Subject: New crop-spraying drone, 40 litres

Hello,

We are a farm-equipment brand selling online, with some dealers for support. Our customers are growers and spray contractors whose fields are too wet, steep or small for a tractor. We want a battery-powered spraying drone that carries 40 litres, and expect to sell 30,000 a year.

It should hover for seven minutes with a full tank on one charge, and spray at least 14 litres a minute. The operator must be able to change the drop size in flight and see how much liquid is left. If one motor stops with the tank full, the aircraft must still come down under control.

Two people load it on a truck bed 1.8 m wide, so without liquid but with its battery it may weigh 65 kg at most. Getting it ready to travel or fly must need no tools. The battery is changed at the field edge by one person in gloves, and may weigh 14 kg. Our chargers serve 52.2 V lithium packs. The filling opening should be at least 75 mm clear.

It lands on stubble, so pumps and spray outlets must stay 150 mm above the ground. It works in sun, dust and drifting chemicals, and is rinsed with a garden hose every evening.

Returns are our largest worry. An aircraft this size is expensive to ship back, and the parts that stick out get broken in transit and in the field. Customers should be able to replace those themselves, with common tools, from a parcel we post.

This is a working tool in the middle of the market. Cost matters, but a day lost in spraying season matters more.

Please send us your proposal.

Kind regards,
Head of Product

## Design

**Lifting 100 kg**

I reckon with 60.5 kg for the aircraft with its battery. The liquid makes it 100.5 kg, or 986 N. With four lifting points, each carries 246 N in hover.

The stopped motor decides the layout. Four single rotors lose a whole corner with one motor. Eight rotors side by side survive, but discs of 1.37 m in a ring would span about 5 m. I put two counter-rotating rotors on each of four arms. In the heaviest hover each motor draws 48 A in its phases, and at 0.199 N m per amp that is 9.6 N m. The controller allows 77 A for 10 s, which gives 15.3 N m, or 1.6 times hover thrust. If one motor stops, its partner would need about 19.2 N m to hold the arm's full share. For those 10 s it can hold some 80 % of it, so the opposite arm throttles back and the other two lift 20 % more, if the weight is central.

The motors are direct-drive outrunners, 100 x 33 mm at the stator. At 48 rpm/V they reach 2,500 rpm unloaded, which suits these large discs without a gearbox. Each rotor runs on two 25 mm bearings, 47 mm apart.

For the structure I take 450 N at each arm tip. The arm is 742 mm long because the front and rear rotor axes need about 1.43 m between them. Where the 50 mm carbon tube leaves its socket, the moment is 450 N x 0.607 m = 273 N m. On a section modulus of 3,430 mm³ that is 80 MPa.

The blades are solid glass-filled nylon, moulded and up to 6.9 mm thick outside the hub eye. I estimate that flutter starts near 3,000 rpm, against 2,200 rpm at full thrust; that needs a test. Each blade swings on an M8 pivot with a friction washer, so it can give way when knocked. Two M5 and two M8 screws release a propeller's blades.

**Getting 3.1 m onto a truck**

Open, the rotors span 3.1 m, so the arms must fold. Plug-in arms would mean unplugging power cables in the dirt every day. I hinge them instead, with the cables staying connected. The front hinges sit at 481 mm and the rear ones at 590 mm, and both cross frames lean back 10°. The front arms fold first and pass under the rear ones.

An arm tip at full thrust puts 450 N x 0.742 m = 334 N m on its hinge. Between the fork's ears, 65 mm apart, that is 5.1 kN on the 10 mm pin, and 87 MPa of shear where the pin is tapped. The pin is hardened stainless steel.

A latch bolt alone would rattle as its hole wears. I use a forged lever and an adjustable link that stand 1.1° past dead centre, so flight loads press the lever shut. A sprung catch holds the lever's tail.

The body is two die-cast aluminium cross frames joined by two extruded box beams of 25 x 60 mm. At 30,000 a year the dies pay, and only the forks and beam seats need milling. Spring pins take the shear at each corner and M5 screws clamp it. The beams also carry the power cables forward. The landing gear is bent 28 mm aluminium tube, tied across by two 18 mm bars in moulded clamps.

**Liquid**

The tank is blow-moulded HDPE. Rotational moulding would also make it, but its cycles are too long for this volume. The tank hangs between the beams and rests through three cups on three load cells, which weigh what is left. Its strainer leaves 87 mm clear. In a sharp descent an empty tank could jump out of its cups, so a strap runs over it from beam to beam and opens by hand at a buckle. From its upper screw to the middle, each half is drawn 392 mm long, standing clear of the tank. Pulled tight round a tank raised by 2 mm it needs only 379 mm, so the webbing is cut 13 mm shorter a side than drawn. It leaves the tank 2 mm to rise, which keeps it off the load cells' reading, and the cups are 5 mm deep.

Ordinary nozzles tie drop size to pressure and flow. Spinning discs separate them. At 8 L/min and 12,000 rpm a 52 mm disc needs 0.133 kg/s x 1,257 rad/s x (0.026 m)² = 0.113 N m, and its motor gives 0.125 N m. Faster, finer spraying therefore means less flow.

The spray should enter the rotors' downwash. A boom reaching that far would be 1.6 m wide and need folding too. I hang the discs under the rear lower motors instead. The motor shafts are hollow, with a 21 mm bore, and a standing aluminium tube passes through, narrowed to 18 mm. It carries the hose and the disc motor's lead. I allow a 50 N knock at the disc from a crop stem.

Two centrifugal pumps sit back to back under the tank. A shaft seal would wear on spray powders, so magnets drive each impeller through a closed plastic barrier. A 44 mm impeller at 9,500 rpm has a rim speed of 21.9 m/s, and ½ρv² gives 2.4 bar. From there 10 mm hoses run to a flow meter and two shut-off valves in the tail, then along the rear arms.

**Current**

Eight motors at 35.5 A draw 284 A, about 14.8 kW. At their limit they could draw up to 616 A, while the battery plug bears 600 A for 10 s, so the flight controller caps the total at 550 A.

The pack is 14 cells in series, 52.2 V and 34 Ah, or 1,775 Wh. With 30 Ah the aircraft would hover for only about 6.5 min, though 1.5 kg lighter. The cells fill the case: 1,775 Wh in their 7.9 litres is 225 Wh per litre, which pouch cells for high currents reach, but their maker has yet to confirm the size. The pack drops into a sheet-metal cradle behind the tank and plugs in as it lands. One thumb latch holds it, and the handle leaves 40 mm for a glove.

A power board in the tail feeds the rear arms. Cables of 10 mm² run through the beams to a second board in the nose, which feeds the front arms and most of the sensors. The boards are to be varnished, and the speed controllers are sealed in finned cases at the arm tips. The covers are ASA, which stands sunlight.

**Building and mending it**

The frame and landing gear come first, then the complete arms, each on two pins. The nose and tail electronics follow, then propellers, spray discs, the tank with its strap, and the battery. An arm comes off again by its two pins, once a body cover is open and the arm's cables and any hose are undone. To lift the tank out, the user opens the strap and undoes two hoses and three plugs; a single connector would be quicker.

**Check against the brief**

- 40 litres: the tank is drawn for it; the fill line is to be measured.
- Seven minutes: missed once a landing reserve is counted. 1,775 Wh / 14.8 kW = 7.2 min, from full to empty with no reserve. The battery is at its weight limit, so a reserve must come from a lighter airframe, still to be worked out. Spraying lightens the aircraft, since 40 litres last 2.5 min at full flow.
- 14 L/min: met by calculation, with 16 L/min from two discs.
- Drop size in flight: disc speed sets it; the drops are to be measured.
- Liquid left: weighed by the three load cells; their accuracy in flight is to be tested.
- One motor stopped: to be tested. By calculation the lift lasts for 10 s, so the aircraft must land within that time, and yaw control is unproven. The flight controller is to start that landing itself, and with liquid aboard to keep the aircraft within 5 m of the ground. From there, 1 s to notice the fault, 1 s to gather speed, 4 m at 1 m/s and the last metre at 0.5 m/s take 8 s.
- 65 kg: to be weighed. Adding up pieces and wiring gives about 60.5 kg, which leaves 4.5 kg but costs flight time.
- 1.8 m bed: met. The folded motor pods span about 0.78 m, but the lower rear blades are stowed 40° off their arms and reach about 1.45 m.
- No tools to fold: met, catches, levers and blades all move by hand.
- Battery of 14 kg: to be weighed. The cells are 12.4 kg, and case, lid, handle, plug and leads add about 1.5 kg, which makes about 13.9 kg, just inside the limit. Changing it alone in gloves is to be tested.
- 52.2 V chargers: voltage met, 14 x 3.73 V. Your chargers' plug and data protocol are still to be asked.
- 75 mm filler: met, 87 mm.
- 150 mm ground clearance: met, 174 mm under the pump flanges and about 180 mm under the discs.
- Daily rinsing: to be tested. The nose and tail covers only shed spray, so a pressure washer is ruled out. With the battery out, its socket lies open to the hose and needs a cap.
- Sun, dust and chemicals: not shown. The bearings are sealed, but spray solvents can crack ASA and PC-ABS, so both need a soak test, and battery case, blades and tank need UV-stabilised grades.
- Mending by the customer: met for blades, with ordinary hexagon keys, and for the landing gear with a spanner as well. A complete arm also needs small spanners, to set its lock's link to the frame; whether customers get that right is to be tested. Met for the tube that carries a spray disc, with a 27 mm spanner once the lower motor is off. A slotted nut there would take a hook spanner, so I use a flat hexagon nut, 31 mm over its corners, which fits inside the motor's 37 mm hub bore. The largest pieces to post, a landing hoop and an arm, are 0.8 to 0.9 m long; your carrier's limits are to be asked.
- Cost: not costed; moulds, dies and bought parts need quotes before release.

Two weak spots remain. In the heaviest hover the battery plug carries 14.8 kW / 52.2 V = 284 A, and more as the pack runs down, against a lasting 300 A. Below 14.8 kW / 300 A = 49 V, or 3.5 V a cell, it is overloaded, so plug and socket must give way to a stronger pair, whose heating is to be tested. And the liquid sits about 130 mm ahead of the rotors' middle, so even if the empty aircraft balances there, a full tank moves the balance forward by 40 x 130 / 100.5 = 52 mm. The front arms then lift 7 % more, or one of them 35 % if the other loses a motor, against 60 % at the limit. The empty balance and those motors' heating must be worked out.

Still missing from the model below:
- Holding up release: the lighter airframe that gives a landing reserve, the stronger battery plug and socket, the socket's cap, and the UV-stabilised grades for battery case, blades and tank.
- Can follow: nothing.

design.py (build123d, millimetres) builds the pieces and their assembly, and ends with product, the parts list, where each made piece names the folder of its shop programs. Part 1 of 5:

FILE: design.py
"""Coaxial eight-rotor spraying drone, 40 litres. x is the aircraft's right, y its nose, z up."""

import math
from collections import defaultdict, namedtuple
from functools import cache

from build123d import *


BOTH = (1, -1)
FRONT, REAR = BOTH
ARMS = {1: (FRONT, 1), 2: (FRONT, -1), 3: (REAR, -1), 4: (REAR, 1)}  # end and side of each arm

# Skeleton
HINGE_X = 229
HINGE_Y = {FRONT: 345, REAR: -238}
HINGE_Z = {FRONT: 481, REAR: 590}
FRAME_TILT = 10  # both cross frames lean back, so that the folded arms pass each other
HINGE_CANT = {FRONT: 2.5, REAR: 6.5}
ARM_HEADING = {FRONT: 29, REAR: 38}  # from abeam toward the arm's end of the aircraft
ARM_FOLD = {FRONT: 115, REAR: 124}
ARM_LENGTH = 742  # hinge to rotor axis
ARM_OFFSET = 20  # hinge to the tube's centre line
POD_ROLL = {FRONT: -14, REAR: 8}
POD_CANT = 5
ROTOR_ANGLE = {1: (113, 51), 2: (140, 145), 3: (53, 94), 4: (98, 115)}  # upper, lower

# Arm root and lock, about the hinge: x along the open arm, y toward the lock
TUBE_D, TUBE_WALL, TUBE_PLAY, LEAD_IN = 50, 2, 0.06, 1  # the tube is ground that much under its clamps' bores
TUBE_START, TUBE_END = 52, ARM_LENGTH - 72
SOCKET_D, SOCKET_START, SOCKET_END = 58, 42, 135
BOND_BORE, ROOT_THROAT = 50.2, 21.4
TONGUE_HALF, TONGUE_GAP, TONGUE_STOCK, TONGUE_FACE = 28, 19, 0.4, 18  # it is faced for the bushes up to this x
EYE_R, HINGE_BUSH = 15, (12, 10, 18)  # outside, length, flange
STOP_NOSE = (-14, 32.3)  # the corner between the two milled flats, one for each end's heading, that bear on the frame when the arm is open
LEVER_PIVOT = (20, 58)
ROOT_PIN = (46, 58.5)  # shut, the lever stands 1.1 degrees past dead centre, and the flight loads press its belly on the root
LEVER_THROW, LEVER_TAIL = 92, 130
LEVER_OUTLINE = [(-3, -3, 2), (5, -3, 2), (15, 7, 8), (76, 7, 6), (82, -9, 7), (102, -9, 7), (108, 2.5, 4), (LEVER_TAIL, 2.5, 1.5), (LEVER_TAIL, 9, 1.5), (114, 9, 8), (97, 16, 14), (12, 16, 14), (-3, 5, 2)]
LEVER_HEIGHTS = [(-12, 18.5), (42, 18.5), (76, 11.5), (104, 11.5), (116, 8), (135, 8)]
PIN_D, PIN_PLAY, PIN_LENGTH, PIN_HEAD = 10, 0.04, 72, (15, 3)
ROOT_PIN_D, ROOT_PIN_LENGTH, LEVER_PIN_D, LEVER_PIN_LENGTH = 12, 56, 8, 23  # 100 N at the pod put 1.3 kN on the root pin: 180 MPa beside its hole, in drawn bar of 400
STUD_LENGTH, STUD_AF, STUD_PITCHES = 75, 6, (0.7, 0.5)  # a differential screw, 0.2 a turn, in place of a left-hand thread
STUD_THREADS = (28, 18)  # it is run 12 deeper into the root pin, and 17 turns back take it into the lever pin
FORK_GAP, FORK_HALF, FORK_STEP = 29.1, 35.9, 1.5
RIVET_X = (72, 118)
COLLAR_START, COLLAR_LENGTH, COLLAR_WALL, COLLAR_FLOOR = 136, 48, 2.5, 30
CATCH_PIVOT, CATCH_WIDTH, CATCH_SWING, CATCH_TAB = (146, 55), 18, 25, 6  # the pivot lies under the hook, so that the lever cannot cam it open
CATCH_OUTLINE = [(-8, -4.95, 0.5), (-2, -4.95), (3, -4, 4), (9, 1, 3), (9, CATCH_TAB, 1), (24.8, CATCH_TAB, 0.5), (24.8, 12, 2), (10, 12, 3), (8.5, 19, 1.5), (5, 19, 1.5), (0, 13.5, 0.5), (0, 12.3, 0.5),
                 (4.05, 12.3, 0.5), (4.05, 4.2, 1), (-3, 4.2, 3), (-8, -1.5, 2)]
SPRING_X, SPRING_D, SPRING_WIRE, SPRING_SEAT, SPRING_FITTED, SPRING_FREE = 14, 5.5, 0.6, 2, 15, 18.5

# Motor mount and pod: x along the arm, origin between the two motors
DECK_Z, DECK_T, DECK_STOCK = 30, 6, 0.9
MOUNT_HALF_X, MOUNT_HALF_Y, MOUNT_END = 68, 31, -176
MOUNT_CLAMP_X, MOUNT_CLAMP_Z, MOUNT_EAR, SLIT = (-166, -146), -36, 9, 2
MOUNT_KEY, MOUNT_NOSE, MOUNT_GUSSET = (-104, 32.5), -50, -96  # x and seat of the screws that key the tube; the socket runs in between the decks, and these run out along it
SAW_D, SAW_AT = 80, (-138, -61)
MOTOR_SCREWS = [(x * 62, y * 25.5) for x in BOTH for y in BOTH]
SPIGOT_D, SPIGOT_H, SPIGOT_SEAT = 44, 1.5, 1.7
DRAIN_D, DRAIN_AT = 4.2, (-16, 0)  # water that falls through the upper motor's shaft leaves at the low side of its seat
POD_R, POD_BELT, POD_LIP_R, POD_HALF, POD_WALL = 79, 39, 60, 66, 2
POD_NECK = (-76, 42, 62)  # where it ends, half its height, half its width
POD_SCREW, POD_JOINT = (30, 24), (-46, 51)
ESC_X, ESC_LENGTH, ESC_WIDTH, ESC_DEPTH, ESC_WALL = -124, 104, 62, 19, 2.2
ESC_FINS, ESC_FIN_PITCH, ESC_FIN_H, ESC_LID_T, ESC_LENS_L = 12, 6.6, 7.5, 2, 12
ESC_SCREWS = [(x * 44, y * 25.5) for x in BOTH for y in BOTH]
ESC_BOARD, ESC_WINGS, ESC_PAD_T, BOARD_T = (96, 40), (77, 55), 1.5, 1.6  # the wings carry the link's capacitors
ESC_FLOOR, ESC_SLOT = ESC_DEPTH - 2.5, 40
ESC_PINS = dict(zip(("PHASE_A", "PHASE_B", "PHASE_C", "VBAT", "GND"), (7.4 * k for k in range(-2, 3))))  # y of the socket's contacts
ESC_MOUTH, ESC_PIN_D, ESC_PIN_X, ESC_PIN_Z, ESC_SIGNAL = 53, 4, 41, 11.3, (11, 4)

# Rotor motor, from its seat: stator 100 x 33, bearings 6805
STATOR_D, STATOR_H, STATOR_Z, STATOR_BORE, STATOR_SLOTS = 100, 33, 33, 44, 36
BEARING_BORE, BEARING_PITCH, BEARING_D, BEARING_W, BEARING_Z = 25, 28.8, 37, 7, (12, 59)
BEARING_SEAT = 36.98  # 37 N7
BASE_T, HUB_D, HUB_BORE, HUB_TOP = 4.5, 47, 34, 66
RING_D, RING_BORE, RING_TOP, AIR_GAP, POLES = 111, 106, 71, 0.5, 42
BELL_D, BELL_Z, BELL_T, BELL_SEAT, BELL_VANES, VANE_Z = 124, 77, 3, 81.5, 12, 67.5
SHAFT_BORE, SHAFT_START, SHAFT_HEAD, SHAFT_PRESS = 21, 8, (27.95, 3), 25.04
CIRCLIP_GROOVE = (23.9, 1.3)  # DIN 471, 25 x 1.2
SHIM = (28.5, 25.1, 0.5)  # it is picked from 0.2 to 0.8 thick to take up the end play
CIRCLIP_Z = BEARING_Z[0] - SHIM[2]
TURNING_STOCK = 0.4

# Propeller
PIVOT_X, BLADE_EYE, BLADE_ROOT_T, WASHER_T, CONING = 33, 31, 14, 1, 3.5
EYE_CORES, EYE_CORE_D, EYE_CORE_R, EYE_WEB = 12, 3, 11.8, 3  # blind holes core the eye from both sides, and the ribs between them carry the blade's pull
SLEEVE_D, SLEEVE_BORE, CUSHION_T, CUSHION_SQUEEZE = 11, 8.2, 2, 0.4  # the pivot screw clamps the sleeve, and the cushion gives the blade its friction
CLAMP_LEG, CLAMP_T, CLAMP_SCREW_Y, CLAMP_BORE = BLADE_ROOT_T + WASHER_T + CUSHION_T - CUSHION_SQUEEZE, 8, 21, 28
BLADE_ROWS = [  # from the pivot: station, leading edge, trailing edge, thickness, pitch angle
    (0, 14, -15, 6.3, 0), (30, 14.5, -19.5, 6.6, 2), (60, 19, -29, 6.7, 9), (100, 26, -48, 6.8, 16), (150, 32, -66, 6.9, 17), (210, 33, -70, 6.9, 15), (290, 31, -62, 6.8, 12.5),
    (380, 26, -52, 6.7, 10.5), (470, 17, -47, 6.2, 9), (560, 8, -44, 5, 7.5), (615, 0, -45, 4, 7), (654, -11, -45, 3, 6.5)]  # solid and swept back, 14 N m/rad in twist: flutter sets in at 3000 rpm, full thrust needs 2200
BLADE_FOIL = [(1, 0), (0.85, 0.12), (0.65, 0.42), (0.45, 0.85), (0.26, 1), (0.13, 0.96), (0.05, 0.72), (0.012, 0.38)]  # of the chord, of the thickness; its weight lies forward
BLADE_LAND = 1  # the trailing edge
BLADE_FOLD, BLADE_SWING, BLADE_STOW = 90, 105, {FRONT: (-10, -20), REAR: (10, 40)}  # stowed blades lie this far off their arm: upper, lower

# Atomizer stalk, in the pod's frame: x is the way it leans
STALK_TUBE, STALK_THREAD, STALK_MOUTH = (20, 14, 160), 11.5, (17, 5)  # outside, bore, length; the mouth is flared for the hose
STALK_WAIST = (18, STALK_THREAD, 94)  # across, from, to: 1.5 clear all round inside the turning shaft
STALK_D, STALK_WALL, STALK_TOP, STALK_KNEE, STALK_YAW = 31, 2.5, -143, -252, 24
ATOMIZER_X, ATOMIZER_D, ATOMIZER_TOP, ATOMIZER_BOTTOM = 117, 58, -300, -372
FEED_Z, FEED_T, FEED_R, FEED_D = -368, 3, 21, ATOMIZER_D - 2 * STALK_WALL - 0.2
FUNNEL_D, FUNNEL_RIM, FUNNEL_DEPTH, FUNNEL_WALL, FUNNEL_SPOUT = 76, 3, 6.2, 1.5, 21
STALK_FLUTE = (14, 86, 7, 1.2)  # down the upper face of the slant: from, to, width, depth
STALK_SCREWS = [(19, -154), (-19, -154), (-19, -250), (34, -312), (ATOMIZER_X + 33, -320), (ATOMIZER_X + 33, -356), (ATOMIZER_X - 33, -361)]
DISC_D, DISC_Z, DISC_T, DISC_GAP, DISC_RIBS = 52, -384, 1.6, 2.5, 24  # 8 L/min at 12000 rpm take 0.113 N m and leave as drops of 0.1 mm; less turns faster
HOSE_D, HOSE_BORE, NIPPLE_BORE, UNION_THREAD, UNION_LENGTH = 10, 8, 6, (10, 15), 16
AERIAL_LENGTH, AERIAL_SOCKET = 70, 1

# Cross frames (y toward their end of the aircraft, origin between the hinges) and side beams
FRAME_BACK, FRAME_RIM, FRAME_HALF, FRAME_KNEE, FRAME_DRAFT = -28, 25, 39.1, 120, 0.8
FRAME_WEB, FRAME_WALL, FRAME_RIB, FRAME_RIB_X = 3.5, 5.5, 5, 45
CHEEK_T, CHEEK_END, CABLE_HOLE = 6.5, -72, 20
BEAM_X, BEAM_W, BEAM_H = 177, 25, 60  # its outer face
BEAM_WALLS = (5.5, 4.5, 4.5)  # outer, inner, top and bottom
DUCT_X = BEAM_X - (BEAM_W + BEAM_WALLS[0] - BEAM_WALLS[1]) / 2
BEAM_SCREWS = [(-38, -14), (-38, 22), (-62, -5), (-62, 31)]  # y, and z toward the beam's rise
BEAM_PINS, BEAM_PIN = [(-50, -11), (-50, 28)], (8, 12)  # spring pins take the shear of each corner without play, and the screws clamp it
HOLDER_AT, HOLDER_WIDTH, HOLDER_SCREWS, HOLDER_FOOT = 95, 26, (-19, -43), 6.5
HOLDER_WALL, HOLDER_LIP = 9, (16, 24)  # in TPU of 74 Shore D it lets go at 150 N, three times the folded arm's pull on a slope of 10 degrees
CELL_HEIGHT, CELL_T, CELL_BUTTON, CELL_SCREWS, CELL_Y, FRONT_CELL_Y = 22, 11.5, 14, (42, 58), 40, -52  # load cells
TANK_FOOT = (24, 3, 5)  # across, floor, depth of the cup
TRAY_SCREWS = {FRONT: [(s * x, y) for s in BOTH for x, y in ((100, 340), (70, 364))], REAR: [(s * x, y) for s in BOTH for x, y in ((100, -218), (70, -242))]}
COVER_SCREWS = {FRONT: [(s * 105, 348) for s in BOTH], REAR: [(s * 100, -228) for s in BOTH]}

# Landing gear
LEG_D, LEG_WALL, LEG_BEND, TRACK, LEG_LEAN = 28, 1.5, 60, 456, 7
LEG_RAKE = {FRONT: FRAME_TILT, REAR: 19.5}
REAR_LEG_TOP, FRONT_LEG_DROP = (-246, 526), 46
SKID = [(238, 14), (135, 130), (-125, 130), (-245, 14)]  # y, z
LEG_SOCKET_L, LEG_SOCKET_BASE, LEG_SOCKET_WING, LEG_SOCKET_T = 46, 18, 24, 5
CROSSBAR_D, CROSSBAR_WALL, CROSSBAR_Z, CROSSBAR_GAP = 18, 1.5, 206, 17
TEE_WALL, TEE_HEIGHT, TEE_REACH, TEE_SCREWS = 3, 56, 58, [(25, 19, 4.5), (20, -23, 4.5), (47, 0, 14)]  # x, y, height of the seat

# Tank, 40 litres: facets are a point and an outward normal
TANK_WALL, TANK_R, TANK_WIDEST, TANK_RIDGE = 2.5, 14, 205, 50
TANK_UPPER = [((0, TANK_RIDGE, 702), (0, -0.03, 1)), ((0, TANK_RIDGE, 702), (0, 0.08, 1)), ((212, TANK_WIDEST, 0), (1, -0.02, 0)), ((212, TANK_WIDEST, 0), (0.6, 0.8, 0)), ((0, 298, 0), (0, 1, 0)), ((0, 298, 640), (0, 1, 0.8)),
              ((212, TANK_WIDEST, 645), (0.6, 0.8, 0.8)), ((212, TANK_WIDEST, 645), (1, 0.1, 0.8)), ((209, TANK_RIDGE, 668), (1, -0.04, 0.8)), ((0, -38, 0), (0, -1, 0)), ((180, -38, 0), (1, -1, 0)), ((0, -38, 680), (0, -1, 1))]
TANK_LOWER = [((147, TANK_WIDEST, 0), (1, -0.02, 0)), ((0, 305, 0), (0, 1, 0)), ((147, 244, 0), (0.6, 0.8, 0)), ((0, -32, 0), (0, -1, 0)), ((0, 305, 570), (0, 0.25, 1)), ((0, 258, 322), (0, 1, -0.5)),
              ((0, 258, 322), (0, 0.8, -1)), ((0, 5, 246), (0, 0.04, -1)), ((0, 5, 246), (0, -0.1, -1)), ((143, 5, 285), (1, 0.05, -0.8)), ((143, 5, 285), (1, -0.1, -0.8))]
TANK_PARTING = [(TANK_RIDGE, 1000), (TANK_RIDGE, 668), (TANK_WIDEST, 645), (TANK_WIDEST, 565), (244, 556), (244, 308), (5, 285), (5, 0)]
TANK_VALLEY = [((0, 46, 702), (0, 0.28, -1)), ((38, 0, 690), (1, 0.3, -1)), ((0, -90, 0), (0, -1, 0)), ((0, 0, 760), (0, 0, 1))]
NECK_AT, NECK_LEAN, NECK_D, NECK_H = (-110, TANK_RIDGE, 700), 10, 100, 44
NECK_ROOT, NECK_PITCH, NECK_THREAD, THREAD_PLAY = 96, 5, 31, 0.35  # thread 100 x 5, two turns
CAP_SKIRT, CAP_WALL, CAP_LUGS, CAP_DOME, GASKET_T = 24, 3, 8, (70, 15), 2
STRAINER_RIM, GASKET_BORE, VENT_D, VENT_R = 1.2, 80, 3.2, 5.5  # four vents let in 24 L of air a minute at 3 mbar
NECK_GASKET = (96, 89.5, 3)  # it seals the strainer to the neck, as the other does the cap to the strainer
OUTLET_Y, OUTLET_Z, OUTLET_BORE, SUMP, SUMP_R = 5, 235, 25, (100, 58), 5
OUTLET_FLANGE, OUTLET_WALL, OUTLET_RING, INSERT = (88, 46, 10), 3, (30, 2), (5.6, 8)  # welded under the sump, with four M4 inserts for the pumps
OUTLET_SCREWS = [(x * 37, y * 17.5) for x in BOTH for y in BOTH]
LEVEL_SENSOR_Y, LEVEL_SENSOR_D = 110, 16
STRAP_Y, STRAP_W, STRAP_T, STRAP_SCREWS = 145, 25, 2.5, (502, 520)  # the screws' heights on the beams
STRAP_LINE = [(BEAM_X + STRAP_T, 470), (BEAM_X + STRAP_T, 528, 4), (216.5, 550, 4), (216.5, 656.5, 6), (181.5, 700, 6)]  # its outside in x and z, drawn clear of the tank; each half is cut 13 shorter than this line, which leaves the tank 2 to rise, and the cups are 5 deep

# Pumps, each from its flange outward
PUMP_Z, PUMP_FLANGE_X, PUMP_FLANGE, PUMP_FLANGE_T, PUMP_WALL = 206, 72, 62, 4, 2.5
PUMP_CHAMBER, PUMP_DEPTH, PUMP_INLET, PUMP_OUTLET = 48, 20, 20, (58.5, -55, -14)
PUMP_SCREWS = [(x * 25, y * 25) for x in BOTH for y in BOTH]
PUMP_RING = (52, 2)  # O-ring
BARRIER_T, PUMP_MAGNET, MAGNET_PLAY, IMPELLER_D, IMPELLER_VANES = 2, (36, 16, 5), 0.9, 44, 6  # 2.4 bar at 9500 rpm, which drives 12 L/min through meter, valve and hoses
IMPELLER_BUSH = (5, 7, 10, 11)  # bore, outside, length, flange
AXLE_D, AXLE_JOURNAL, AXLE_SOCKET = 8, 4.94, 4
THRUST_WASHER = (12, 1.5)  # alumina, keyed to the axle: the magnets pull the bush on to it with 60 N, 0.8 MPa at 4 m/s
AXLE_END, AXLE_FLAT = PUMP_FLANGE_X + AXLE_SOCKET - 0.2, PUMP_FLANGE_X - THRUST_WASHER[1] - 0.1
AXLE_SHOULDER = AXLE_FLAT - IMPELLER_BUSH[2] - 0.3
BRACKET_H, BRACKET_T, PUMP_MOTOR, ATOMIZER_MOTOR = 20, 3, (46, 54), (30, 55)

# Battery and its cradle
BATTERY_Y, BATTERY_Z, BATTERY_W, BATTERY_D, BATTERY_H, BATTERY_WALL = -115, 368, 272, 144, 277, 3
LID_W, LID_H, LID_BEAK, BATTERY_SCREWS = 296, 28, (56, -142), [(x * 141.5, y * 56) for x in BOTH for y in BOTH]
HANDLE_SPAN, HANDLE_H, HANDLE_WIDTH = 170, 27, 20
HAND_WELL = (62, -38, 21)  # half width, rear edge, depth: 40 of room under the bar for a gloved hand; it drains to the front
POWER_KEY, POWER_KEY_X = (18, 48, 1.2), 120
CELL_STACK = (14, 18, 128, 245)  # cells, thickness, width, height
CRADLE_T, CRADLE_R, CRADLE_Y, CRADLE_TONGUE, APRON_W, APRON_Z = 2, 3, (-166, -84), 30, 200, 236
LATCH_T, LATCH_BITE, LATCH_SET, RUNNER_Y, RUNNER_FOOT, GUIDE_H, GUIDE_DEPTH = 1, 2.2, 1.5, 18, 130, 54, 14.8
LATCH_TAB = (8, 6, 50, 22)  # the thumb tab: where it bends outward, radius, angle, length
REAR_RADAR_Z, RADAR_SCREWS = 294, [(s * 30, 0) for s in BOTH]

# Nose
SHELL_WALL, SHELL_R = 2.5, 9
NOSE_SPLIT, HATCH_Y = 478, 532
NOSE_FACETS = [((0, 535, 536), (0, 0.21, 1)), ((168, 300, NOSE_SPLIT), (1, 0.07, 0.05)), ((150, 300, 560), (0.85, 0.13, 0.52)), ((168, 300, NOSE_SPLIT - 2), (1, 0.07, -0.3)), ((0, 0, 420), (0, 0, -1)), ((0, 528, 420), (0, 0.04, -1)), ((0, 556, 520), (0, 1, 0.45)),
               ((0, 568, 485), (0, 1, -0.25)), ((140, 556, 0), (1, 1, 0)), ((0, 240, 0), (0, -1, 0))]
NOSE_EARS = [((188, 420, NOSE_SPLIT), (1, 0.12, 0.08)), ((188, 420, NOSE_SPLIT - 1), (1, 0.12, -0.08)), ((180, 480, NOSE_SPLIT), (1, 1, 0.1)), ((180, 480, NOSE_SPLIT - 1), (1, 1, -0.1)), ((160, 0, 504), (0.15, 0, 1)), ((160, 0, 452), (0.15, 0, -1)),
             ((0, 0, 510), (0, 0, 1)), ((0, 0, 446), (0, 0, -1)), ((0, 400, 0), (0, -1, 0)), ((0, 526, 0), (0, 1, 0))]
NOSE_PLINTH = [((0, 0, 574), (0, 0, 1)), ((0, 510, 574), (0, 1, 0.1)), ((78, 505, 574), (1, -0.15, 0.35)), ((0, 368, 574), (0, -1, 0.5)), ((48, 386, 574), (1, -1, 0.6)), ((0, 0, 520), (0, 0, -1))]
HATCH_SCOOP = [((0, 567, 500), (0, -1, 0.35)), ((62, 555, 480), (1, -0.9, 0.25)), ((0, 620, 0), (0, 1, 0)), ((0, 0, 380), (0, 0, -1))]
NOSE_FLOOR, NOSE_BACK, NOSE_WING, NOSE_GAP_Y = 420, 308, (128, 272), 420
RADAR_Y, RADAR_Z, RADAR_D, RADAR_BASE, RADAR_DOME = 436, 574, 116, 26, 108
REAR_RADAR_D, REAR_RADAR_BASE, REAR_RADAR_DOME = 138, 14, 30
EYE_X, EYE_Z, EYE_Y, EYE_D = 62, 557, 517, 14
LAMP_X, LAMP_Z, LAMP_Y, LAMP_SIZE = 104, 503, 570, (60, 26)
NOSE_TAB, HATCH_TAB = (518, 483), (521, 494)  # y, z of the side screws
PLINTH_SEAM, SEAM_WIDTH, SEAM_DEPTH = [(70, 280), (98, 525, 8)], 1.4, 0.6
STEREO_SCREWS = [(s * 60, EYE_Y - 20) for s in BOTH]
COMPASS_Y, COMPASS = 470, (30, 9)  # under the plinth, as far as can be from the heavy currents
NOSE_AERIALS, NOSE_AERIAL = [(s * 90, 390) for s in BOTH], (10, 70)
CAMERA_AT, VISION_BAR, VISION_SCREWS, YOKE_HALF = (0, 535, 375), (164, 44, 18), [(s * 66, 522) for s in BOTH], 31
MAIN_BOARD, MAIN_BOARD_AT, MAIN_BOARD_SCREWS = (150, 136), (0, 452, 432), [(x * 44, y * 62) for x in BOTH for y in BOTH]
MODULE, MODULE_BOARD, MODULE_PITCH, MODULE_SCREWS, HEADER = (72, 38, 20), (65, 31), 40, [(s * 31.5, 0) for s in BOTH], (20, 4, 8.5)
HEADER_Y, MODULE_PAD, MODULE_BOARD_SCREWS = 9, (46, 26), [(s * 29, -10.5) for s in BOTH]
MODULE_GASKET_T, MODULE_GASKET = 2.5, 2  # free and squeezed
VOLTS, TORQUE_CONSTANT = 52.2, 0.199  # N m an amp
HOVER_AMPS, PHASE_AMPS, PEAK_AMPS = 35.5, 48, 77  # of one motor: from the battery and in its phases in the heaviest hover, and the controller's limit, which it allows for 10 s
POD_THRUST = 450  # N, from both rotors of an arm at 2200 rpm: together 1.8 times the heaviest take-off weight
CAMERA_TILT = [-135, 45]
TRAY_HOLES, TRAY_TIE = [(100, 512), (-100, 512), (108, 488)], (108, 410)  # for the cameras' and the tank's leads

# Rear cover
REAR_SPLIT, REAR_FLOOR, REAR_FRONT = 550, 528, -206
REAR_FACETS = [((0, 0, 660), (0, 0, 1)), ((172, 0, REAR_SPLIT), (1, 0, 0.025)), ((0, -352, REAR_SPLIT), (0, -1, 0.04)), ((0, -349, 624), (0, -1, 0.7)), ((160, -352, REAR_SPLIT), (1, -1, 0.05)), ((170, 0, 645), (1, 0, 0.6)),
               ((172, 0, REAR_SPLIT - 4), (1, 0, -0.6)), ((0, -352, REAR_SPLIT - 4), (0, -1, -0.6)), ((160, -352, REAR_SPLIT - 4), (1, -1, -0.9)), ((0, 0, REAR_FLOOR), (0, 0, -1)), ((0, -180, 0), (0, 1, 0))]
REAR_SCOOP = [((0, -350, 610), (0, 1, -0.62)), ((66, -340, 630), (1, 0.6, -0.5)), ((0, -400, 0), (0, -1, 0)), ((0, 0, 700), (0, 0, 1))]
REAR_TAB, RTK_AT, RTK_D, RTK_H, RTK_SOCKET = (-328, 557), (142, -236, 660), 36, 36, 15
POWER_BOARD, POWER_BOARD_AT, RAIL_X, RAIL_SCREWS = (130, 102), (0, -263, 624.4), 36, (-224, -258, -308)
POWER_BOARD_T, SOCKET_Y, BATTERY_SOCKET, SOCKET_POST = 3.2, -236, (56, 24, 16), (16, 6.5)
FLOW_METER_Y, FLOW_METER, FLOW_INLET_X, VALVE_Z, VALVE_L = -306, (84, 40, 44), 16, 31, 38

# Fasteners: head diameter, head height and key by thread size
PITCH = {2.5: 0.45, 3: 0.5, 4: 0.7, 5: 0.8, 6: 1, 8: 1.25}
HEADS = {"ISO4762": {3: (5.5, 3, 2.5), 4: (7, 4, 3), 5: (8.5, 5, 4)}, "ISO7380": {3: (5.7, 1.65, 2), 4: (7.6, 2.2, 2.5), 5: (9.5, 2.75, 3), 8: (14, 4.4, 5)},
         "TAPPING": {2.9: (5.5, 2.4, 2), 3.5: (6.6, 2.9, 2.5)}}
NUTS = {3: (5.5, 2.4, 4), 4: (7, 3.2, 5), 5: (8, 4.7, 6.2)}


# ---------------------------------------------------------------- Features

CUT, KEEP = Mode.SUBTRACT, Mode.INTERSECT
X, Y, Z = Vector(1, 0, 0), Vector(0, 1, 0), Vector(0, 0, 1)
FLIP = Rot(180, 0, 0)
Bore = namedtuple("Bore", "place d depth tap tap_depth ream fine", defaults=(0, 0, 0, 0))


def tan(degrees):
    return math.tan(math.radians(degrees))


def cos(degrees):
    return math.cos(math.radians(degrees))


def sin(degrees):
    return math.sin(math.radians(degrees))


def at(point, z_dir=Z, x_dir=None):
    """A place at the point, with its z along z_dir."""
    return Plane(origin=point, x_dir=x_dir, z_dir=z_dir).location


def spot(place, x=0, y=0, z=0):
    return (place * Pos(x, y, z)).position


def way(place, direction=Z):
    return spot(place, *direction) - spot(place)


def box_corners(x0, x1, y0, y1, r=0):
    return [(x0, y0, r), (x1, y0, r), (x1, y1, r), (x0, y1, r)]


def centred(length, width, r=0):
    return box_corners(-length / 2, length / 2, -width / 2, width / 2, r)


def symmetric(half):
    """The corners of an outline from those of its +x half."""
    return half + [(-c[0], *c[1:]) for c in reversed(half) if c[0]]


def sketch(corners, on=Plane.XY, inset=0):
    """A sketch through corners (x, y) or (x, y, radius), moved inward by inset."""
    points = [Vector(*c[:2]) for c in corners]
    hand = math.copysign(1, sum(a.cross(b).Z for a, b in zip(points, points[1:] + points[:1])))
    turns = []
    for corner, before, here, after in zip(corners, points[-1:] + points[:-1], points, points[1:] + points[:1]):
        into, out = (here - before).normalized(), (after - here).normalized()
        here += Z.cross(into + out) * (hand * inset / (1 + into.dot(out)))
        r = max(corner[2] - inset * math.copysign(1, hand * into.cross(out).Z), 0.2) if len(corner) > 2 and corner[2] else 0
        half = into.get_angle(out) / 2
        turns.append((here - into * r * tan(half), here + (out - into).normalized() * r * (1 / cos(half) - 1), here + out * r * tan(half)) if r else (here,))
    with BuildSketch(on, mode=Mode.PRIVATE) as drawn:
        with BuildLine():
            for turn, following in zip(turns, turns[1:] + turns[:1]):
                if len(turn) == 3:
                    ThreePointArc(*turn)
                if (following[0] - turn[-1]).length > 1e-6:
                    Line(turn[-1], following[0])
        make_face()
    return drawn.sketch


def pad(corners, start, end, draft=0, on=Plane.XY, mode=Mode.ADD, inset=0):
    """Extrudes an outline from start to end along the plane's normal; with draft it narrows on the way."""
    foot = sketch(corners, on.offset(start), inset)
    if draft:
        return loft([foot, sketch(corners, on.offset(end), inset + abs(end - start) * tan(draft))], ruled=True, mode=mode)
    return extrude(foot, abs(end - start), dir=on.z_dir * (end - start), mode=mode)


def turned(profile, places=(Pos(),), mode=Mode.ADD):
    """Revolves a profile of (radius, z) or (radius, z, fillet) about the z of each place."""
    body = revolve(sketch(profile, Plane.XZ), Axis.Z, mode=Mode.PRIVATE)
    add([place * body for place in places], mode=mode)


def boss(places, d, start, end, draft=0, mode=Mode.ADD):
    """A round boss or pocket at each place, d across at start."""
    turned([(0, start), (d / 2, start), (d / 2 - abs(end - start) * tan(draft), end), (0, end)], places, mode)


def lead_in(places, d, size=LEAD_IN):
    """Chamfers the mouth of a bore that runs down the -z of each place."""
    boss(places, d + 2 * size + 2, 1, -size - 1, 45, CUT)


def pattern(feature, places, mode=Mode.ADD):
    add([place * feature for place in places], mode=mode)


def around(count, first=0):
    return [Rot(0, 0, first + 360 * k / count) for k in range(count)]


def points_on(points, z=0):
    return [Pos(x, y, z) for x, y in points]


def drilled(places, d, depth):
    return [Bore(place, d, depth) for place in places]


def reamed(places, d, depth):
    return [Bore(place, d - 0.2, depth, ream=d) for place in places]


def tapped(places, size, depth, fine=0):
    pitch = fine or PITCH[size]
    return [Bore(place, round(size - pitch + 0.01, 1), depth + 3 * pitch, size, depth, fine=fine) for place in places]


def cut_holes(holes):
    """Drills each hole down the -z of its place, ending in the drill's point."""
    kinds = defaultdict(list)
    for hole in holes:
        kinds[hole[1:]].append(hole.place)
    for (d, depth, tap, tap_depth, ream, _), places in kinds.items():
        r = (ream or d) / 2
        mouth = [(tap / 2, 0.5), (tap / 2, -tap_depth), (r, -tap_depth)] if tap else [(r, 0.5)]
        turned([(0, 0.5), *mouth, (r, -depth), (0, -depth - 0.6 * r)], places, CUT)


def with_holes(blank, holes):
    with BuildPart() as piece:
        add(blank)
        cut_holes(holes)
    return piece.part


def faceted(facets, radius, inset=0):
    """A block, symmetric in x, trimmed by facets (a point, the outward normal), with all edges rounded; inset gives the room inside a wall."""
    block = Solid.make_box(2000, 2000, 2000, Plane((-1000, -1000, -1000)))
    for point, normal in facets:
        for side in BOTH if normal[0] else (1,):
            outward = Vector(side * normal[0], *normal[1:]).normalized()
            block = block.split(Plane(Vector(side * point[0], *point[1:]) - outward * radius, z_dir=outward), Keep.BOTTOM)
    return block.offset_3d(None, radius - inset, kind=Kind.ARC)


def creases(builder):
    """The edges at which two faces meet at an angle."""
    sides = defaultdict(list)
    for face in builder.faces():
        for edge in face.edges():
            sides[edge].append(face)
    return [edge for edge, faces in sides.items() if len(faces) == 2 and faces[0].normal_at(edge @ 0.5).get_angle(faces[1].normal_at(edge @ 0.5)) > 2]


def mirrored(part, about=Plane.XZ):
    with BuildPart() as other:
        mirror(part, about)
    return other.part


# ---------------------------------------------------------------- Standard parts


def make_screw(standard, d, length):
    head, height, key = HEADS[standard][d]
    crown = [(head / 2, height - 0.4), (head / 2 - 0.4, height)] if standard == "ISO4762" else [(head / 2, 0.2 * height), (0.42 * head, 0.65 * height), (0.27 * head, height)]
    tip = [(0.1 * d, -length), (d / 2, 0.8 * d - length)] if standard == "TAPPING" else [(d / 2 - 0.4, -length), (d / 2, 0.4 - length)]
    with BuildPart() as screw:
        turned([(0, -length), *tip, (d / 2, 0), (head / 2, 0), *crown, (0, height)])
        with BuildSketch(Plane.XY.offset(height)):
            RegularPolygon(key / 2, 6, major_radius=False)
        extrude(amount=-0.55 * height, mode=CUT)
    return screw.part


def make_lock_nut(d):
    flats, body, height = NUTS[d]
    with BuildPart() as nut:
        with BuildSketch():
            RegularPolygon(flats / 2, 6, major_radius=False)
        extrude(amount=body)
        boss([Pos()], 0.94 * flats, body, height, 14)
        Cylinder(d / 2, 3 * height, mode=CUT)
    return nut.part


def make_plain_nut(d, flats, height):
    with BuildPart() as nut:
        with BuildSketch():
            RegularPolygon(flats / 2, 6, major_radius=False)
            Circle(d / 2, mode=CUT)
        extrude(amount=height)
    return nut.part


def make_ring(outside, bore, height):
    with BuildPart() as ring:
        with BuildSketch():
            Circle(outside / 2)
            Circle(bore / 2, mode=CUT)
        extrude(amount=height)
    return ring.part


def make_spring_pin(d, length):
    r = d / 2
    with BuildPart() as pin:
        turned([(0.6 * r, 0), (r - 0.2, 0), (r, 0.6), (r, length - 0.6), (r - 0.2, length), (0.6 * r, length)])
        pad(box_corners(0, d, -0.15, 0.15), 0, length, mode=CUT)
    return pin.part


def make_plate(length, width, thickness, r=2, holes=(), d=3.2):
    with BuildPart() as plate:
        with BuildSketch():
            RectangleRounded(length, width, r)
            for hole in holes:
                with Locations(hole):
                    Circle(d / 2, mode=CUT)
        extrude(amount=thickness)
    return plate.part


def make_o_ring(bore, cord):
    with BuildPart() as ring:
        Torus((bore + cord) / 2, cord / 2)
    return ring.part


def make_hinge_bush():
    """The flange's bevel leads the tongue into the fork."""
    r, length, rim = HINGE_BUSH[0] / 2, HINGE_BUSH[1], HINGE_BUSH[2] / 2
    with BuildPart() as bush:
        turned([(PIN_D / 2, 0.6), (PIN_D / 2 + 0.4, 1), (rim - 1.4, 1), (rim, 0.3), (rim, 0), (r, 0), (r, 1.8 - length), (r - 0.5, 1 - length), (PIN_D / 2, 1 - length)])
    return bush.part


def make_rivet():
    grip = SOCKET_D / 2 - TUBE_D / 2 + TUBE_WALL + 0.1
    with BuildPart() as rivet:
        turned([(0, 0.5), (1.2, 0.5), (1.2, 1.7), (4.2, 0.6), (4.2, 0), (2, 0), (2, -grip), (2.9, -grip - 1.6), (2.1, -grip - 4), (0, -grip - 4)])
    return rivet.part


def make_circlip():
    inner = CIRCLIP_GROOVE[0] / 2
    with BuildPart() as circlip:
        with BuildSketch():
            with Locations((0, 0.6)):
                Circle(inner + 2.4)
            with Locations((0, -inner - 1.5)):
                RectangleRounded(12.2, 4.4, 1.5)
            Circle(inner, mode=CUT)
            with Locations((0, -inner)):
                Rectangle(4.2, 12, mode=CUT)
            with Locations((-4.1, -13.6), (4.1, -13.6)):
                Circle(1, mode=CUT)
        extrude(amount=1.2)
    return circlip.part


# ---------------------------------------------------------------- Arm and lock

TUBE_AXIS = at((0, ARM_OFFSET, 0), X, Y)  # z runs out along the tube, x points to the lock
RIVETS = [at((x, ARM_OFFSET, s * SOCKET_D / 2), Z * s) for x, s in zip(RIVET_X, BOTH)]
ROOT_HOLES = reamed([Pos(0, 0, TONGUE_HALF)], HINGE_BUSH[0], 60) + reamed([Pos(*ROOT_PIN, TONGUE_HALF + TONGUE_STOCK)], ROOT_PIN_D, 60) + drilled(RIVETS, 4.1, 7)


def tongue_gap():
    """The open room between the tongue's two plates, through which the harness leaves the tube."""
    with BuildPart() as gap:
        pad([(-60, -TONGUE_GAP - 1.6), (60, -TONGUE_GAP), (60, TONGUE_GAP), (-60, TONGUE_GAP + 1.6)], -90, 40, on=Plane.XZ)
        boss([TUBE_AXIS], 2 * ROOT_THROAT, SOCKET_START + 1, -60, -0.6)
    return gap.part


def cast_arm_root():
    nose_x, nose_y = STOP_NOSE
    tongue = [(-EYE_R, -EYE_R, EYE_R - 1), (26, -EYE_R, 10), (58, 2, 6), (58, 68, 10), (37, 68, 9), (37, 45, 6), (nose_x + 3, nose_y + 5.2, 1), (nose_x - 0.7, nose_y + 0.5), (nose_x - 3.5, nose_y - 4.6, 1), (-EYE_R, 16, 6)]
    r, bore = SOCKET_D / 2, BOND_BORE / 2
    with BuildPart() as root:
        for s in BOTH:
            pad(tongue, 0, s * (TONGUE_HALF + TONGUE_STOCK), 1)
            boss([Pos(), Pos(*ROOT_PIN)], 10, s * TONGUE_GAP, s * (TONGUE_HALF + 1), -2, CUT)
            for first, last in ((0, 8), (33, 46)):
                pad(box_corners(42, 53, first, last, 3), s * (TONGUE_HALF - 3), s * (TONGUE_HALF + 1), -10, mode=CUT)  # they core out the corners between plate and socket
        add(tongue_gap(), mode=CUT)
        turned([(0, SOCKET_START), (r - 2, SOCKET_START, 1), (r, 62), (r, SOCKET_END + 0.4), (0, SOCKET_END + 1)], [TUBE_AXIS])
        turned([(0, SOCKET_START), (ROOT_THROAT, SOCKET_START), (22.8, TUBE_START + 0.5), (bore - 1.5, TUBE_START + 0.5), (bore - 0.3, SOCKET_END + 2), (0, SOCKET_END + 2)], [TUBE_AXIS], CUT)
    return root.part


def make_arm_root():
    with BuildPart() as root:
        add(cast_arm_root())
        split(bisect_by=Plane.YZ.offset(SOCKET_END), keep=Keep.BOTTOM)
        for heading in ARM_HEADING.values():
            split(bisect_by=Plane((*STOP_NOSE, 0), z_dir=(cos(heading), -sin(heading), 0)))
        boss([TUBE_AXIS], BOND_BORE, TUBE_START, SOCKET_END + 1, mode=CUT)
        lead_in([TUBE_AXIS * Pos(0, 0, SOCKET_END)], BOND_BORE)
        for s in BOTH:
            pad(box_corners(-30, TONGUE_FACE, -30, 60), s * TONGUE_HALF, s * 40, mode=CUT)
        cut_holes(ROOT_HOLES)
    return root.part


def make_arm_tube(n):
    """Its holes are drilled in one jig, and set the roll of that arm's pod to its root."""
    r, bore = (TUBE_D - TUBE_PLAY) / 2, TUBE_D / 2 - TUBE_WALL
    keys = seen_from(root_place(*ARMS[n]), [tip_place(*ARMS[n]) * key for key in MOUNT_KEYS])
    with BuildPart() as tube:
        turned([(bore, TUBE_START), (r - 0.6, TUBE_START), (r, TUBE_START + LEAD_IN), (r, TUBE_END - LEAD_IN), (r - 0.6, TUBE_END), (bore, TUBE_END)], [TUBE_AXIS])
        cut_holes(drilled(RIVETS, 4.1, 9) + drilled(keys, 5.1, 12))
    return tube.part


PIN_HOLES = tapped([at((0, 0, -PIN_LENGTH), -Z)], 5, 11.5)
PIN_KEY = (5, 2.5)  # across flats, deep
PIN_WASHER = (15, 5.3, 1.2)  # DIN 9021


def pin_profile(d):
    r, tip, (head, height) = d / 2, PIN_D / 2 - 0.4, PIN_HEAD
    return [(0, -PIN_LENGTH), (tip, -PIN_LENGTH), (r, 2 * (r - tip) - PIN_LENGTH), (r, 0), (head / 2, 0), (head / 2, height - 1), (head / 2 - 1, height), (0, height)]


def make_hinge_pin():
    with BuildPart() as pin:
        turned(pin_profile(PIN_D - PIN_PLAY))
        with BuildSketch(Plane.XY.offset(PIN_HEAD[1])):
            RegularPolygon(PIN_KEY[0] / 2, 6, major_radius=False)
        extrude(amount=-PIN_KEY[1], mode=CUT)
        cut_holes(PIN_HOLES)
    return pin.part


ROOT_PIN_HOLES = tapped([at((ROOT_PIN_D / 2, 0, 0), X)], 4, ROOT_PIN_D + 2)
LEVER_PIN_HOLES = tapped([at((LEVER_PIN_D / 2, 0, 0), X)], 4, LEVER_PIN_D + 2, STUD_PITCHES[1])


def make_cross_pin(d, length, holes):
    with BuildPart() as pin:
        Cylinder((d - PIN_PLAY) / 2, length, rotation=(0, 0, 90))
        chamfer(pin.edges().filter_by(GeomType.CIRCLE).sort_by(Axis.Z)[-1], 0.5)
        cut_holes(holes)
    return pin.part


def make_root_pin():
    return make_cross_pin(ROOT_PIN_D, ROOT_PIN_LENGTH, ROOT_PIN_HOLES)


def make_lever_pin():
    return make_cross_pin(LEVER_PIN_D, LEVER_PIN_LENGTH, LEVER_PIN_HOLES)


def make_turnbuckle():
    end = STUD_LENGTH / 2
    with BuildPart() as stud:
        with BuildSketch(Plane.XY.offset(STUD_THREADS[0] - end)):
            RegularPolygon(STUD_AF / 2, 6, major_radius=False)
        extrude(amount=STUD_LENGTH - sum(STUD_THREADS))
        turned([(0, 0), (2, 0), (2, end - 0.5), (1.5, end), (0, end)], [Pos(), FLIP])  # M4 x 0.5 at the lever, M4 at the root
    return stud.part


LEVER_HOLES = reamed([Pos(0, 0, FORK_GAP - 0.6)], PIN_D, 60) + reamed([Pos(LEVER_THROW, 0, LEVER_PIN_LENGTH / 2)], LEVER_PIN_D, 26)
LEVER_SLOT = (68, 103, 8, 6.5)  # cutter centres, width, floor


def forged_lock_lever():
    with BuildPart() as lever:
        for s in BOTH:
            pad(LEVER_OUTLINE, 0, s * 20, 3)
        pad(LEVER_HEIGHTS + [(x, -z) for x, z in reversed(LEVER_HEIGHTS)], -30, 30, on=Plane.XZ, mode=KEEP)
        turned([(0, 0.6 - FORK_GAP), (7.8, 0.6 - FORK_GAP, 1), (9.3, 0), (7.8, FORK_GAP - 0.6, 1), (0, FORK_GAP - 0.6)])
    return lever.part


def make_lock_lever():
    first, last, width, floor = LEVER_SLOT
    with BuildPart() as lever:
        add(forged_lock_lever())
        with BuildSketch(Plane.XZ.offset(-floor)):
            with Locations(((first + last) / 2, 0)):
                SlotCenterToCenter(last - first, width)
        extrude(amount=20, mode=CUT)
        cut_holes(LEVER_HOLES)
    return lever.part


COLLAR_SCREW = at((0, -33, 10), X) * Pos(0, 0, 4.5)
CATCH_AT = (CATCH_PIVOT[1] - ARM_OFFSET, CATCH_PIVOT[0] - COLLAR_START)  # out from the tube's axis, along the collar
EAR_IN, EAR_OUT = CATCH_WIDTH / 2 + 0.3, CATCH_WIDTH / 2 + 3
COLLAR_HOLES = drilled([COLLAR_SCREW], 4.3, 11) + drilled([at((CATCH_AT[0], EAR_OUT, CATCH_AT[1]), Y)], 3, 26) + drilled([at((COLLAR_FLOOR, 0, CATCH_AT[1] + SPRING_X), X)], SPRING_D + 0.3, SPRING_SEAT)


def collar_section():
    with BuildSketch() as section:
        Circle(TUBE_D / 2 + COLLAR_WALL)
        add(sketch([(20, -EAR_OUT), (41, -EAR_OUT, 1), (41, -EAR_IN, 1), (COLLAR_FLOOR, -EAR_IN), (COLLAR_FLOOR, EAR_IN), (41, EAR_IN, 1), (41, EAR_OUT, 1), (20, EAR_OUT)]))
        add(sketch(box_corners(-4.5, 4.5, -38.5, -20, 1)))
        Circle(TUBE_D / 2, mode=CUT)
    return section.sketch


def make_catch_collar():
    with BuildPart() as collar:
        extrude(collar_section(), COLLAR_LENGTH, dir=Z)
        pad(box_corners(-SLIT / 2, SLIT / 2, -40, -20), 0, COLLAR_LENGTH, mode=CUT)
        cut_holes(COLLAR_HOLES)
    return collar.part


CATCH_HOLES = drilled([Pos(0, 0, CATCH_WIDTH / 2)], 3.3, 20) + drilled([at((SPRING_X, CATCH_TAB, 0), -Y)], SPRING_D + 0.3, SPRING_SEAT)


def make_safety_catch():
    with BuildPart() as catch:
        pad(CATCH_OUTLINE, -CATCH_WIDTH / 2, CATCH_WIDTH / 2)
        cut_holes(CATCH_HOLES)
    return catch.part


def make_catch_spring():
    return make_ring(SPRING_D, SPRING_D - 2 * SPRING_WIRE, SPRING_FITTED)


# ---------------------------------------------------------------- Motor mount, speed controllers and pod

CANT = Rot(0, -POD_CANT, 0)  # the rotor axis leans toward the body
MOUNT_AXIS = at((0, 0, 0), X, Z)
SOCKET_FLOOR = TUBE_END - ARM_LENGTH
ESC_SEATS = [Rot(-90 * s, 0, 0) * Pos(ESC_X, 0, MOUNT_HALF_Y) for s in BOTH]
DECKS = [CANT * turn * Pos(0, 0, DECK_Z) for turn in (Pos(), FLIP)]
POD_SEATS = [at((POD_SCREW[0], MOUNT_HALF_Y, s * POD_SCREW[1]), Y) for s in BOTH]
MOUNT_CLAMPS = [at((x, MOUNT_EAR, MOUNT_CLAMP_Z), Y) for x in MOUNT_CLAMP_X]
MOUNT_KEYS = [at((MOUNT_KEY[0], 0, s * MOUNT_KEY[1]), Z * s) for s in BOTH]
MOUNT_HOLES = (tapped([seat * p for seat in ESC_SEATS for p in points_on(ESC_SCREWS)], 3, 10) + tapped([CANT * turn * p for turn in (Pos(), FLIP) for p in POD_SEATS], 4, 9.5)
               + drilled(MOUNT_CLAMPS, 5.3, 2 * MOUNT_EAR + 2) + tapped(MOUNT_KEYS, 5, 10))


def mount_core():
    """The cored room for the tube, with boring stock, and the cable way beyond it."""
    with BuildPart() as core:
        turned([(0, MOUNT_END - 60), (24.7, MOUNT_END - 60), (24.7, MOUNT_END - 1), (23.4, SOCKET_FLOOR - 0.5), (21.5, SOCKET_FLOOR - 0.5), (21, MOUNT_NOSE + 2), (0, MOUNT_NOSE + 2)], [MOUNT_AXIS])
    return core.part


def cast_motor_mount():
    side, inner, r = Plane(CANT * Plane.XZ.location), DECK_Z - DECK_T, SOCKET_D / 2 - 0.5
    with BuildPart() as mount:
        for s in BOTH:
            pad(centred(2 * MOUNT_HALF_X, 2 * (DECK_Z + DECK_STOCK), 1.5), 0, s * MOUNT_HALF_Y, 1, side)
        for s in BOTH:
            pad(centred(2 * MOUNT_HALF_X - 12, 2 * inner, 5), 0, s * (MOUNT_HALF_Y + 1), -1, side, CUT)
            pad(centred(2 * MOUNT_HALF_X + 1, 2 * inner + 1), s * 20, s * (MOUNT_HALF_Y + 1), -1, side, CUT)  # the end posts are narrower than the decks
        turned([(0, MOUNT_END - 0.5), (r, MOUNT_END + 0.1), (r, MOUNT_NOSE - 1), (0, MOUNT_NOSE)], [MOUNT_AXIS])
        for s in BOTH:
            for level in BOTH:
                x, _, z = spot(CANT, 2 - MOUNT_HALF_X, 0, level * (DECK_Z - 0.3))
                pad([(x, z), (MOUNT_GUSSET, level * 27, 2), (MOUNT_GUSSET - 8, level * 14), (MOUNT_GUSSET - 1, level * 14), (MOUNT_GUSSET + 4, level * 22, 2), (x, z - level * 5)], 0, s * 22, 1, Plane.XZ)
            pad(box_corners(MOUNT_CLAMP_X[0] - 6.5, MOUNT_CLAMP_X[1] + 6.5, MOUNT_CLAMP_Z - 6, -22, 4), 0, s * MOUNT_EAR, 2, Plane.XZ)
            boss([at((ESC_X + x, 0, z), Y * s) for x, z in ESC_SCREWS], 8, 0, MOUNT_HALF_Y, 1)
        for s in BOTH:
            pad(box_corners(MOUNT_CLAMP_X[0] + 6, MOUNT_CLAMP_X[1] - 6, MOUNT_CLAMP_Z - 9, -SOCKET_D / 2, 2), 0, s * MOUNT_EAR, -2, Plane.XZ, CUT)
            boss([at((x, 0, MOUNT_CLAMP_Z), Y * s) for x in MOUNT_CLAMP_X], 4.4, 0, MOUNT_EAR, -1.5, CUT)
            pad(box_corners(MOUNT_KEY[0] - 6.5, MOUNT_KEY[0] + 6.5, -MOUNT_KEY[1], MOUNT_KEY[1], 1.5), 0, s * 6, 0.8, Plane.XZ)
        boss([CANT * turn * p for turn in (Pos(), FLIP) for p in POD_SEATS], 8, 0, -MOUNT_HALF_Y, -1)
        add(mount_core(), mode=CUT)
    return mount.part


def make_motor_mount():
    with BuildPart() as mount:
        add(cast_motor_mount())
        for deck in DECKS:
            pad(centred(2 * MOUNT_HALF_X + 2, 80), 0, 6, on=Plane(deck), mode=CUT)
            boss([deck * p for p in points_on(MOTOR_SCREWS)], 5, 1, -DECK_T - 2, mode=CUT)  # M5
        boss(DECKS, SPIGOT_D + 0.1, 1, -SPIGOT_SEAT, mode=CUT)
        boss([DECKS[0] * Pos(*DRAIN_AT)], DRAIN_D, 0, -DECK_T - 2, mode=CUT)
        boss(DECKS[1:], STALK_TUBE[0], 0, -DECK_T - 2, mode=CUT)  # M20 x 1
        boss([MOUNT_AXIS], TUBE_D, MOUNT_END - 2, SOCKET_FLOOR, mode=CUT)
        lead_in([MOUNT_AXIS * Pos(0, 0, MOUNT_END) * FLIP], TUBE_D)
        with BuildSketch(Plane.XZ):
            with Locations((SAW_AT[0] - SAW_D / 2, SAW_AT[1])):
                SlotCenterToCenter(SAW_D, SAW_D)
        extrude(amount=SLIT / 2, both=True, mode=CUT)
        cut_holes(MOUNT_HOLES)
    return mount.part


GROMMET_X, GROMMET_T, GROMMET_BORE = -68, 6, {FRONT: 15, REAR: 19}  # it grips the arm's harness in the mount


def make_grommet(end):
    with BuildPart() as grommet:
        turned([(GROMMET_BORE[end] / 2, -GROMMET_T / 2), (21.6, -GROMMET_T / 2), (21.4, GROMMET_T / 2), (GROMMET_BORE[end] / 2, GROMMET_T / 2)])
    return grommet.part


def pod_body(inset):
    """The +y half of the pod's barrel and neck."""
    end, high, wide = POD_NECK
    r, lip, top = POD_R - inset, POD_LIP_R - 1.2 * inset, POD_HALF
    past = [(lip - 1, top + 1.4), (0, top + 1.4)] if inset else [(0, top + 1.2)]
    upper = [(r, POD_BELT - 0.3 * inset, 10 - inset), (lip, top), *past]
    with BuildPart() as body:
        turned([(c[0], -c[1], *c[2:]) for c in reversed(upper)] + upper, [Rot(0, 0, -90)])
        pad(symmetric([(high + 0.6, -5), (high - 0.6, wide, 9)]), -110, -20, on=Plane((0, 0, 0), -Z, X), inset=inset)
        pad([(end - 1 - inset, -inset), (100, -inset), (100, 100), (end + 1 - inset, 100)], -80, 80, mode=KEEP)
    return body.part

POD_JOINTS = [at((POD_JOINT[0], 0, s * POD_JOINT[1]), Y) for s in BOTH]  # a screw well above, a pilot boss below


def pod_wells():
    with BuildPart() as wells:
        turned([(0, 0), (2.25, 0), (2.3, 2.5), (4.3, 2.5), (5.1, 55), (0, 55)], POD_SEATS)
        turned([(0, 0), (1.6, 0), (1.65, 2.5), (3.3, 2.5), (4.2, 62), (0, 62)], POD_JOINTS[:1])
        turned([(0, 0), (1.15, 0), (1.25, 9), (2.3, 9), (3.1, 62), (0, 62)], POD_JOINTS[1:])
    return wells.part


def make_pod_cover():
    with BuildPart() as posts:
        boss(POD_SEATS, 11.8, 0, 55, -0.9)
        boss(POD_JOINTS[:1], 9.8, 0, 62, -0.9)
        boss(POD_JOINTS[1:], 7.5, 0, 62, -0.9)
        add(pod_body(POD_WALL / 2), mode=KEEP)
    with BuildPart() as cover:
        add(pod_body(0))
        add(pod_body(POD_WALL), mode=CUT)
        add(posts.part)
        add(pod_wells(), mode=CUT)
    return cover.part


def make_controller_case():
    outline, floor = centred(ESC_LENGTH, ESC_WIDTH, 4), ESC_FLOOR
    with BuildPart() as case:
        pad(outline, 0, ESC_DEPTH, 1.2)
        pad(outline, 0, floor, 2.3, mode=CUT, inset=ESC_WALL)
        for x, y in ESC_SCREWS:
            out_x, out_y = math.copysign(1, x), math.copysign(1, y)
            pad([(x - 4.5 * out_x, y - 4.5 * out_y, 4), (x + 7 * out_x, y - 4.5 * out_y), (x + 7 * out_x, y + 4.6 * out_y, 3), (x - 4.5 * out_x, y + 4.6 * out_y)], floor, 0, 2.3)
        fin = pad(centred(2.4, ESC_WIDTH - 2, 1), ESC_DEPTH, ESC_DEPTH + ESC_FIN_H, 3, mode=Mode.PRIVATE)
        pattern(fin, GridLocations(ESC_FIN_PITCH, 1, ESC_FINS, 1).locations)
        pad(box_corners(40, 60, -ESC_SLOT / 2, ESC_SLOT / 2), 0, floor - 1, 2.3, mode=CUT)  # the socket is bedded in here
        pad(box_corners(-60, -40, -12, 12), 0, floor - 1, 2.3, mode=CUT)  # window for the position lamp
        boss(points_on(ESC_SCREWS), 4.1, 0, ESC_DEPTH, 1.2, CUT)
    return case.part


def make_controller_lid():
    with BuildPart() as lid:
        pad(centred(ESC_LENGTH, ESC_WIDTH, 4), 0, ESC_LID_T)
        boss(points_on(ESC_SCREWS), 3.4, 0, ESC_LID_T, mode=CUT)
    return lid.part


def make_lamp_lens():
    outline = centred(ESC_WIDTH - 9, ESC_DEPTH - 0.5, 3)
    with BuildPart() as lens:
        pad(outline, 0, ESC_LENS_L, 3)
        fillet(lens.edges().group_by(Axis.Z)[-1], 2)
        pad(outline, 0, ESC_LENS_L - 2, 3, mode=CUT, inset=2)
    return lens.part


def make_controller_board():
    (x, y), (wing_x, wing_y) = ([size / 2 for size in sizes] for sizes in (ESC_BOARD, ESC_WINGS))
    quarter = [(x, y, 2), (wing_x, y, 1), (wing_x, wing_y, 2)]
    with BuildPart() as board:
        pad(symmetric([(a, -b, r) for a, b, r in reversed(quarter)] + quarter), 0, BOARD_T)
        boss([Pos(ESC_PIN_X, y) for y in ESC_PINS.values()], ESC_PIN_D, 0, BOARD_T, mode=CUT)
    return board.part


ESC_CONTACTS = {net: at((ESC_MOUTH, y, ESC_PIN_Z), X) for net, y in ESC_PINS.items()} | {"signal": at((ESC_MOUTH, *ESC_SIGNAL), X)}


def make_controller_socket():
    half, edge = ESC_SLOT / 2 - 0.05, ESC_BOARD[0] / 2
    with BuildPart() as socket:
        pad(box_corners(edge, 60, -half, half), 0, ESC_FLOOR - 1.05, 2.3)
        split(bisect_by=Plane.YZ.offset(ESC_MOUTH), keep=Keep.BOTTOM)
        pad(box_corners(edge - 10, edge + 1, 1.5 - half, half - 1.5), 0.5, ESC_FLOOR - ESC_PAD_T - BOARD_T)
        boss([ESC_CONTACTS[net] for net in ESC_PINS], ESC_PIN_D, 0, -12, mode=CUT)
        boss([ESC_CONTACTS["signal"]], 5, 0, -6, mode=CUT)  # M5 socket
    return socket.part


def make_thermal_pad():
    return make_plate(ESC_BOARD[0] - 28, ESC_BOARD[1] - 2, ESC_PAD_T)


# ---------------------------------------------------------------- Rotor motor and propeller


def cast_motor_base():
    stock, (ear_x, ear_y), lower, upper = TURNING_STOCK, MOTOR_SCREWS[0], BEARING_Z[0] + BEARING_W, BEARING_Z[1]
    seat, bore = STATOR_BORE / 2 + stock, BEARING_D / 2 - stock
    quarter = [(40, 0, 8), (MOUNT_HALF_X - 0.5, 19, 3), (MOUNT_HALF_X - 0.5, MOUNT_HALF_Y, 4), (46, MOUNT_HALF_Y, 20), (20, 26.5, 20)]
    bearing = math.degrees(math.atan2(ear_y, ear_x))
    with BuildPart() as base:
        rib = pad(box_corners(20, 60, -2.1, 2.1, 1.5), BASE_T - 1, 27, 1.5, mode=Mode.PRIVATE)
        pattern(rib, [Rot(0, 0, half + s * bearing) for half in (0, 180) for s in BOTH])
        turned([(0, 0), (62, 0), (62, BASE_T + 1), (22, 26), (0, 26)], mode=KEEP)
        pad(symmetric([(x, -y, r) for x, y, r in reversed(quarter[1:])] + quarter), 0, BASE_T, 1.2)
        turned([(0, -SPIGOT_H), (SPIGOT_D / 2 + stock - 0.1, -SPIGOT_H), (SPIGOT_D / 2 + stock, 0), (HUB_D / 2 + 0.6, 0), (HUB_D / 2, STATOR_Z + stock), (seat + 0.5, STATOR_Z + stock), (seat, HUB_TOP), (0, HUB_TOP)])
        turned([(0, -2), (bore, -2), (bore - 0.4, lower - stock), (HUB_BORE / 2 + 0.4, lower - stock), (HUB_BORE / 2, 40), (HUB_BORE / 2 + 0.4, upper + stock), (bore - 0.2, upper + stock), (bore, HUB_TOP), (0, HUB_TOP)], mode=CUT)
        boss(points_on(MOTOR_SCREWS), 5.7, 0, BASE_T, 2.5, CUT)
    return base.part
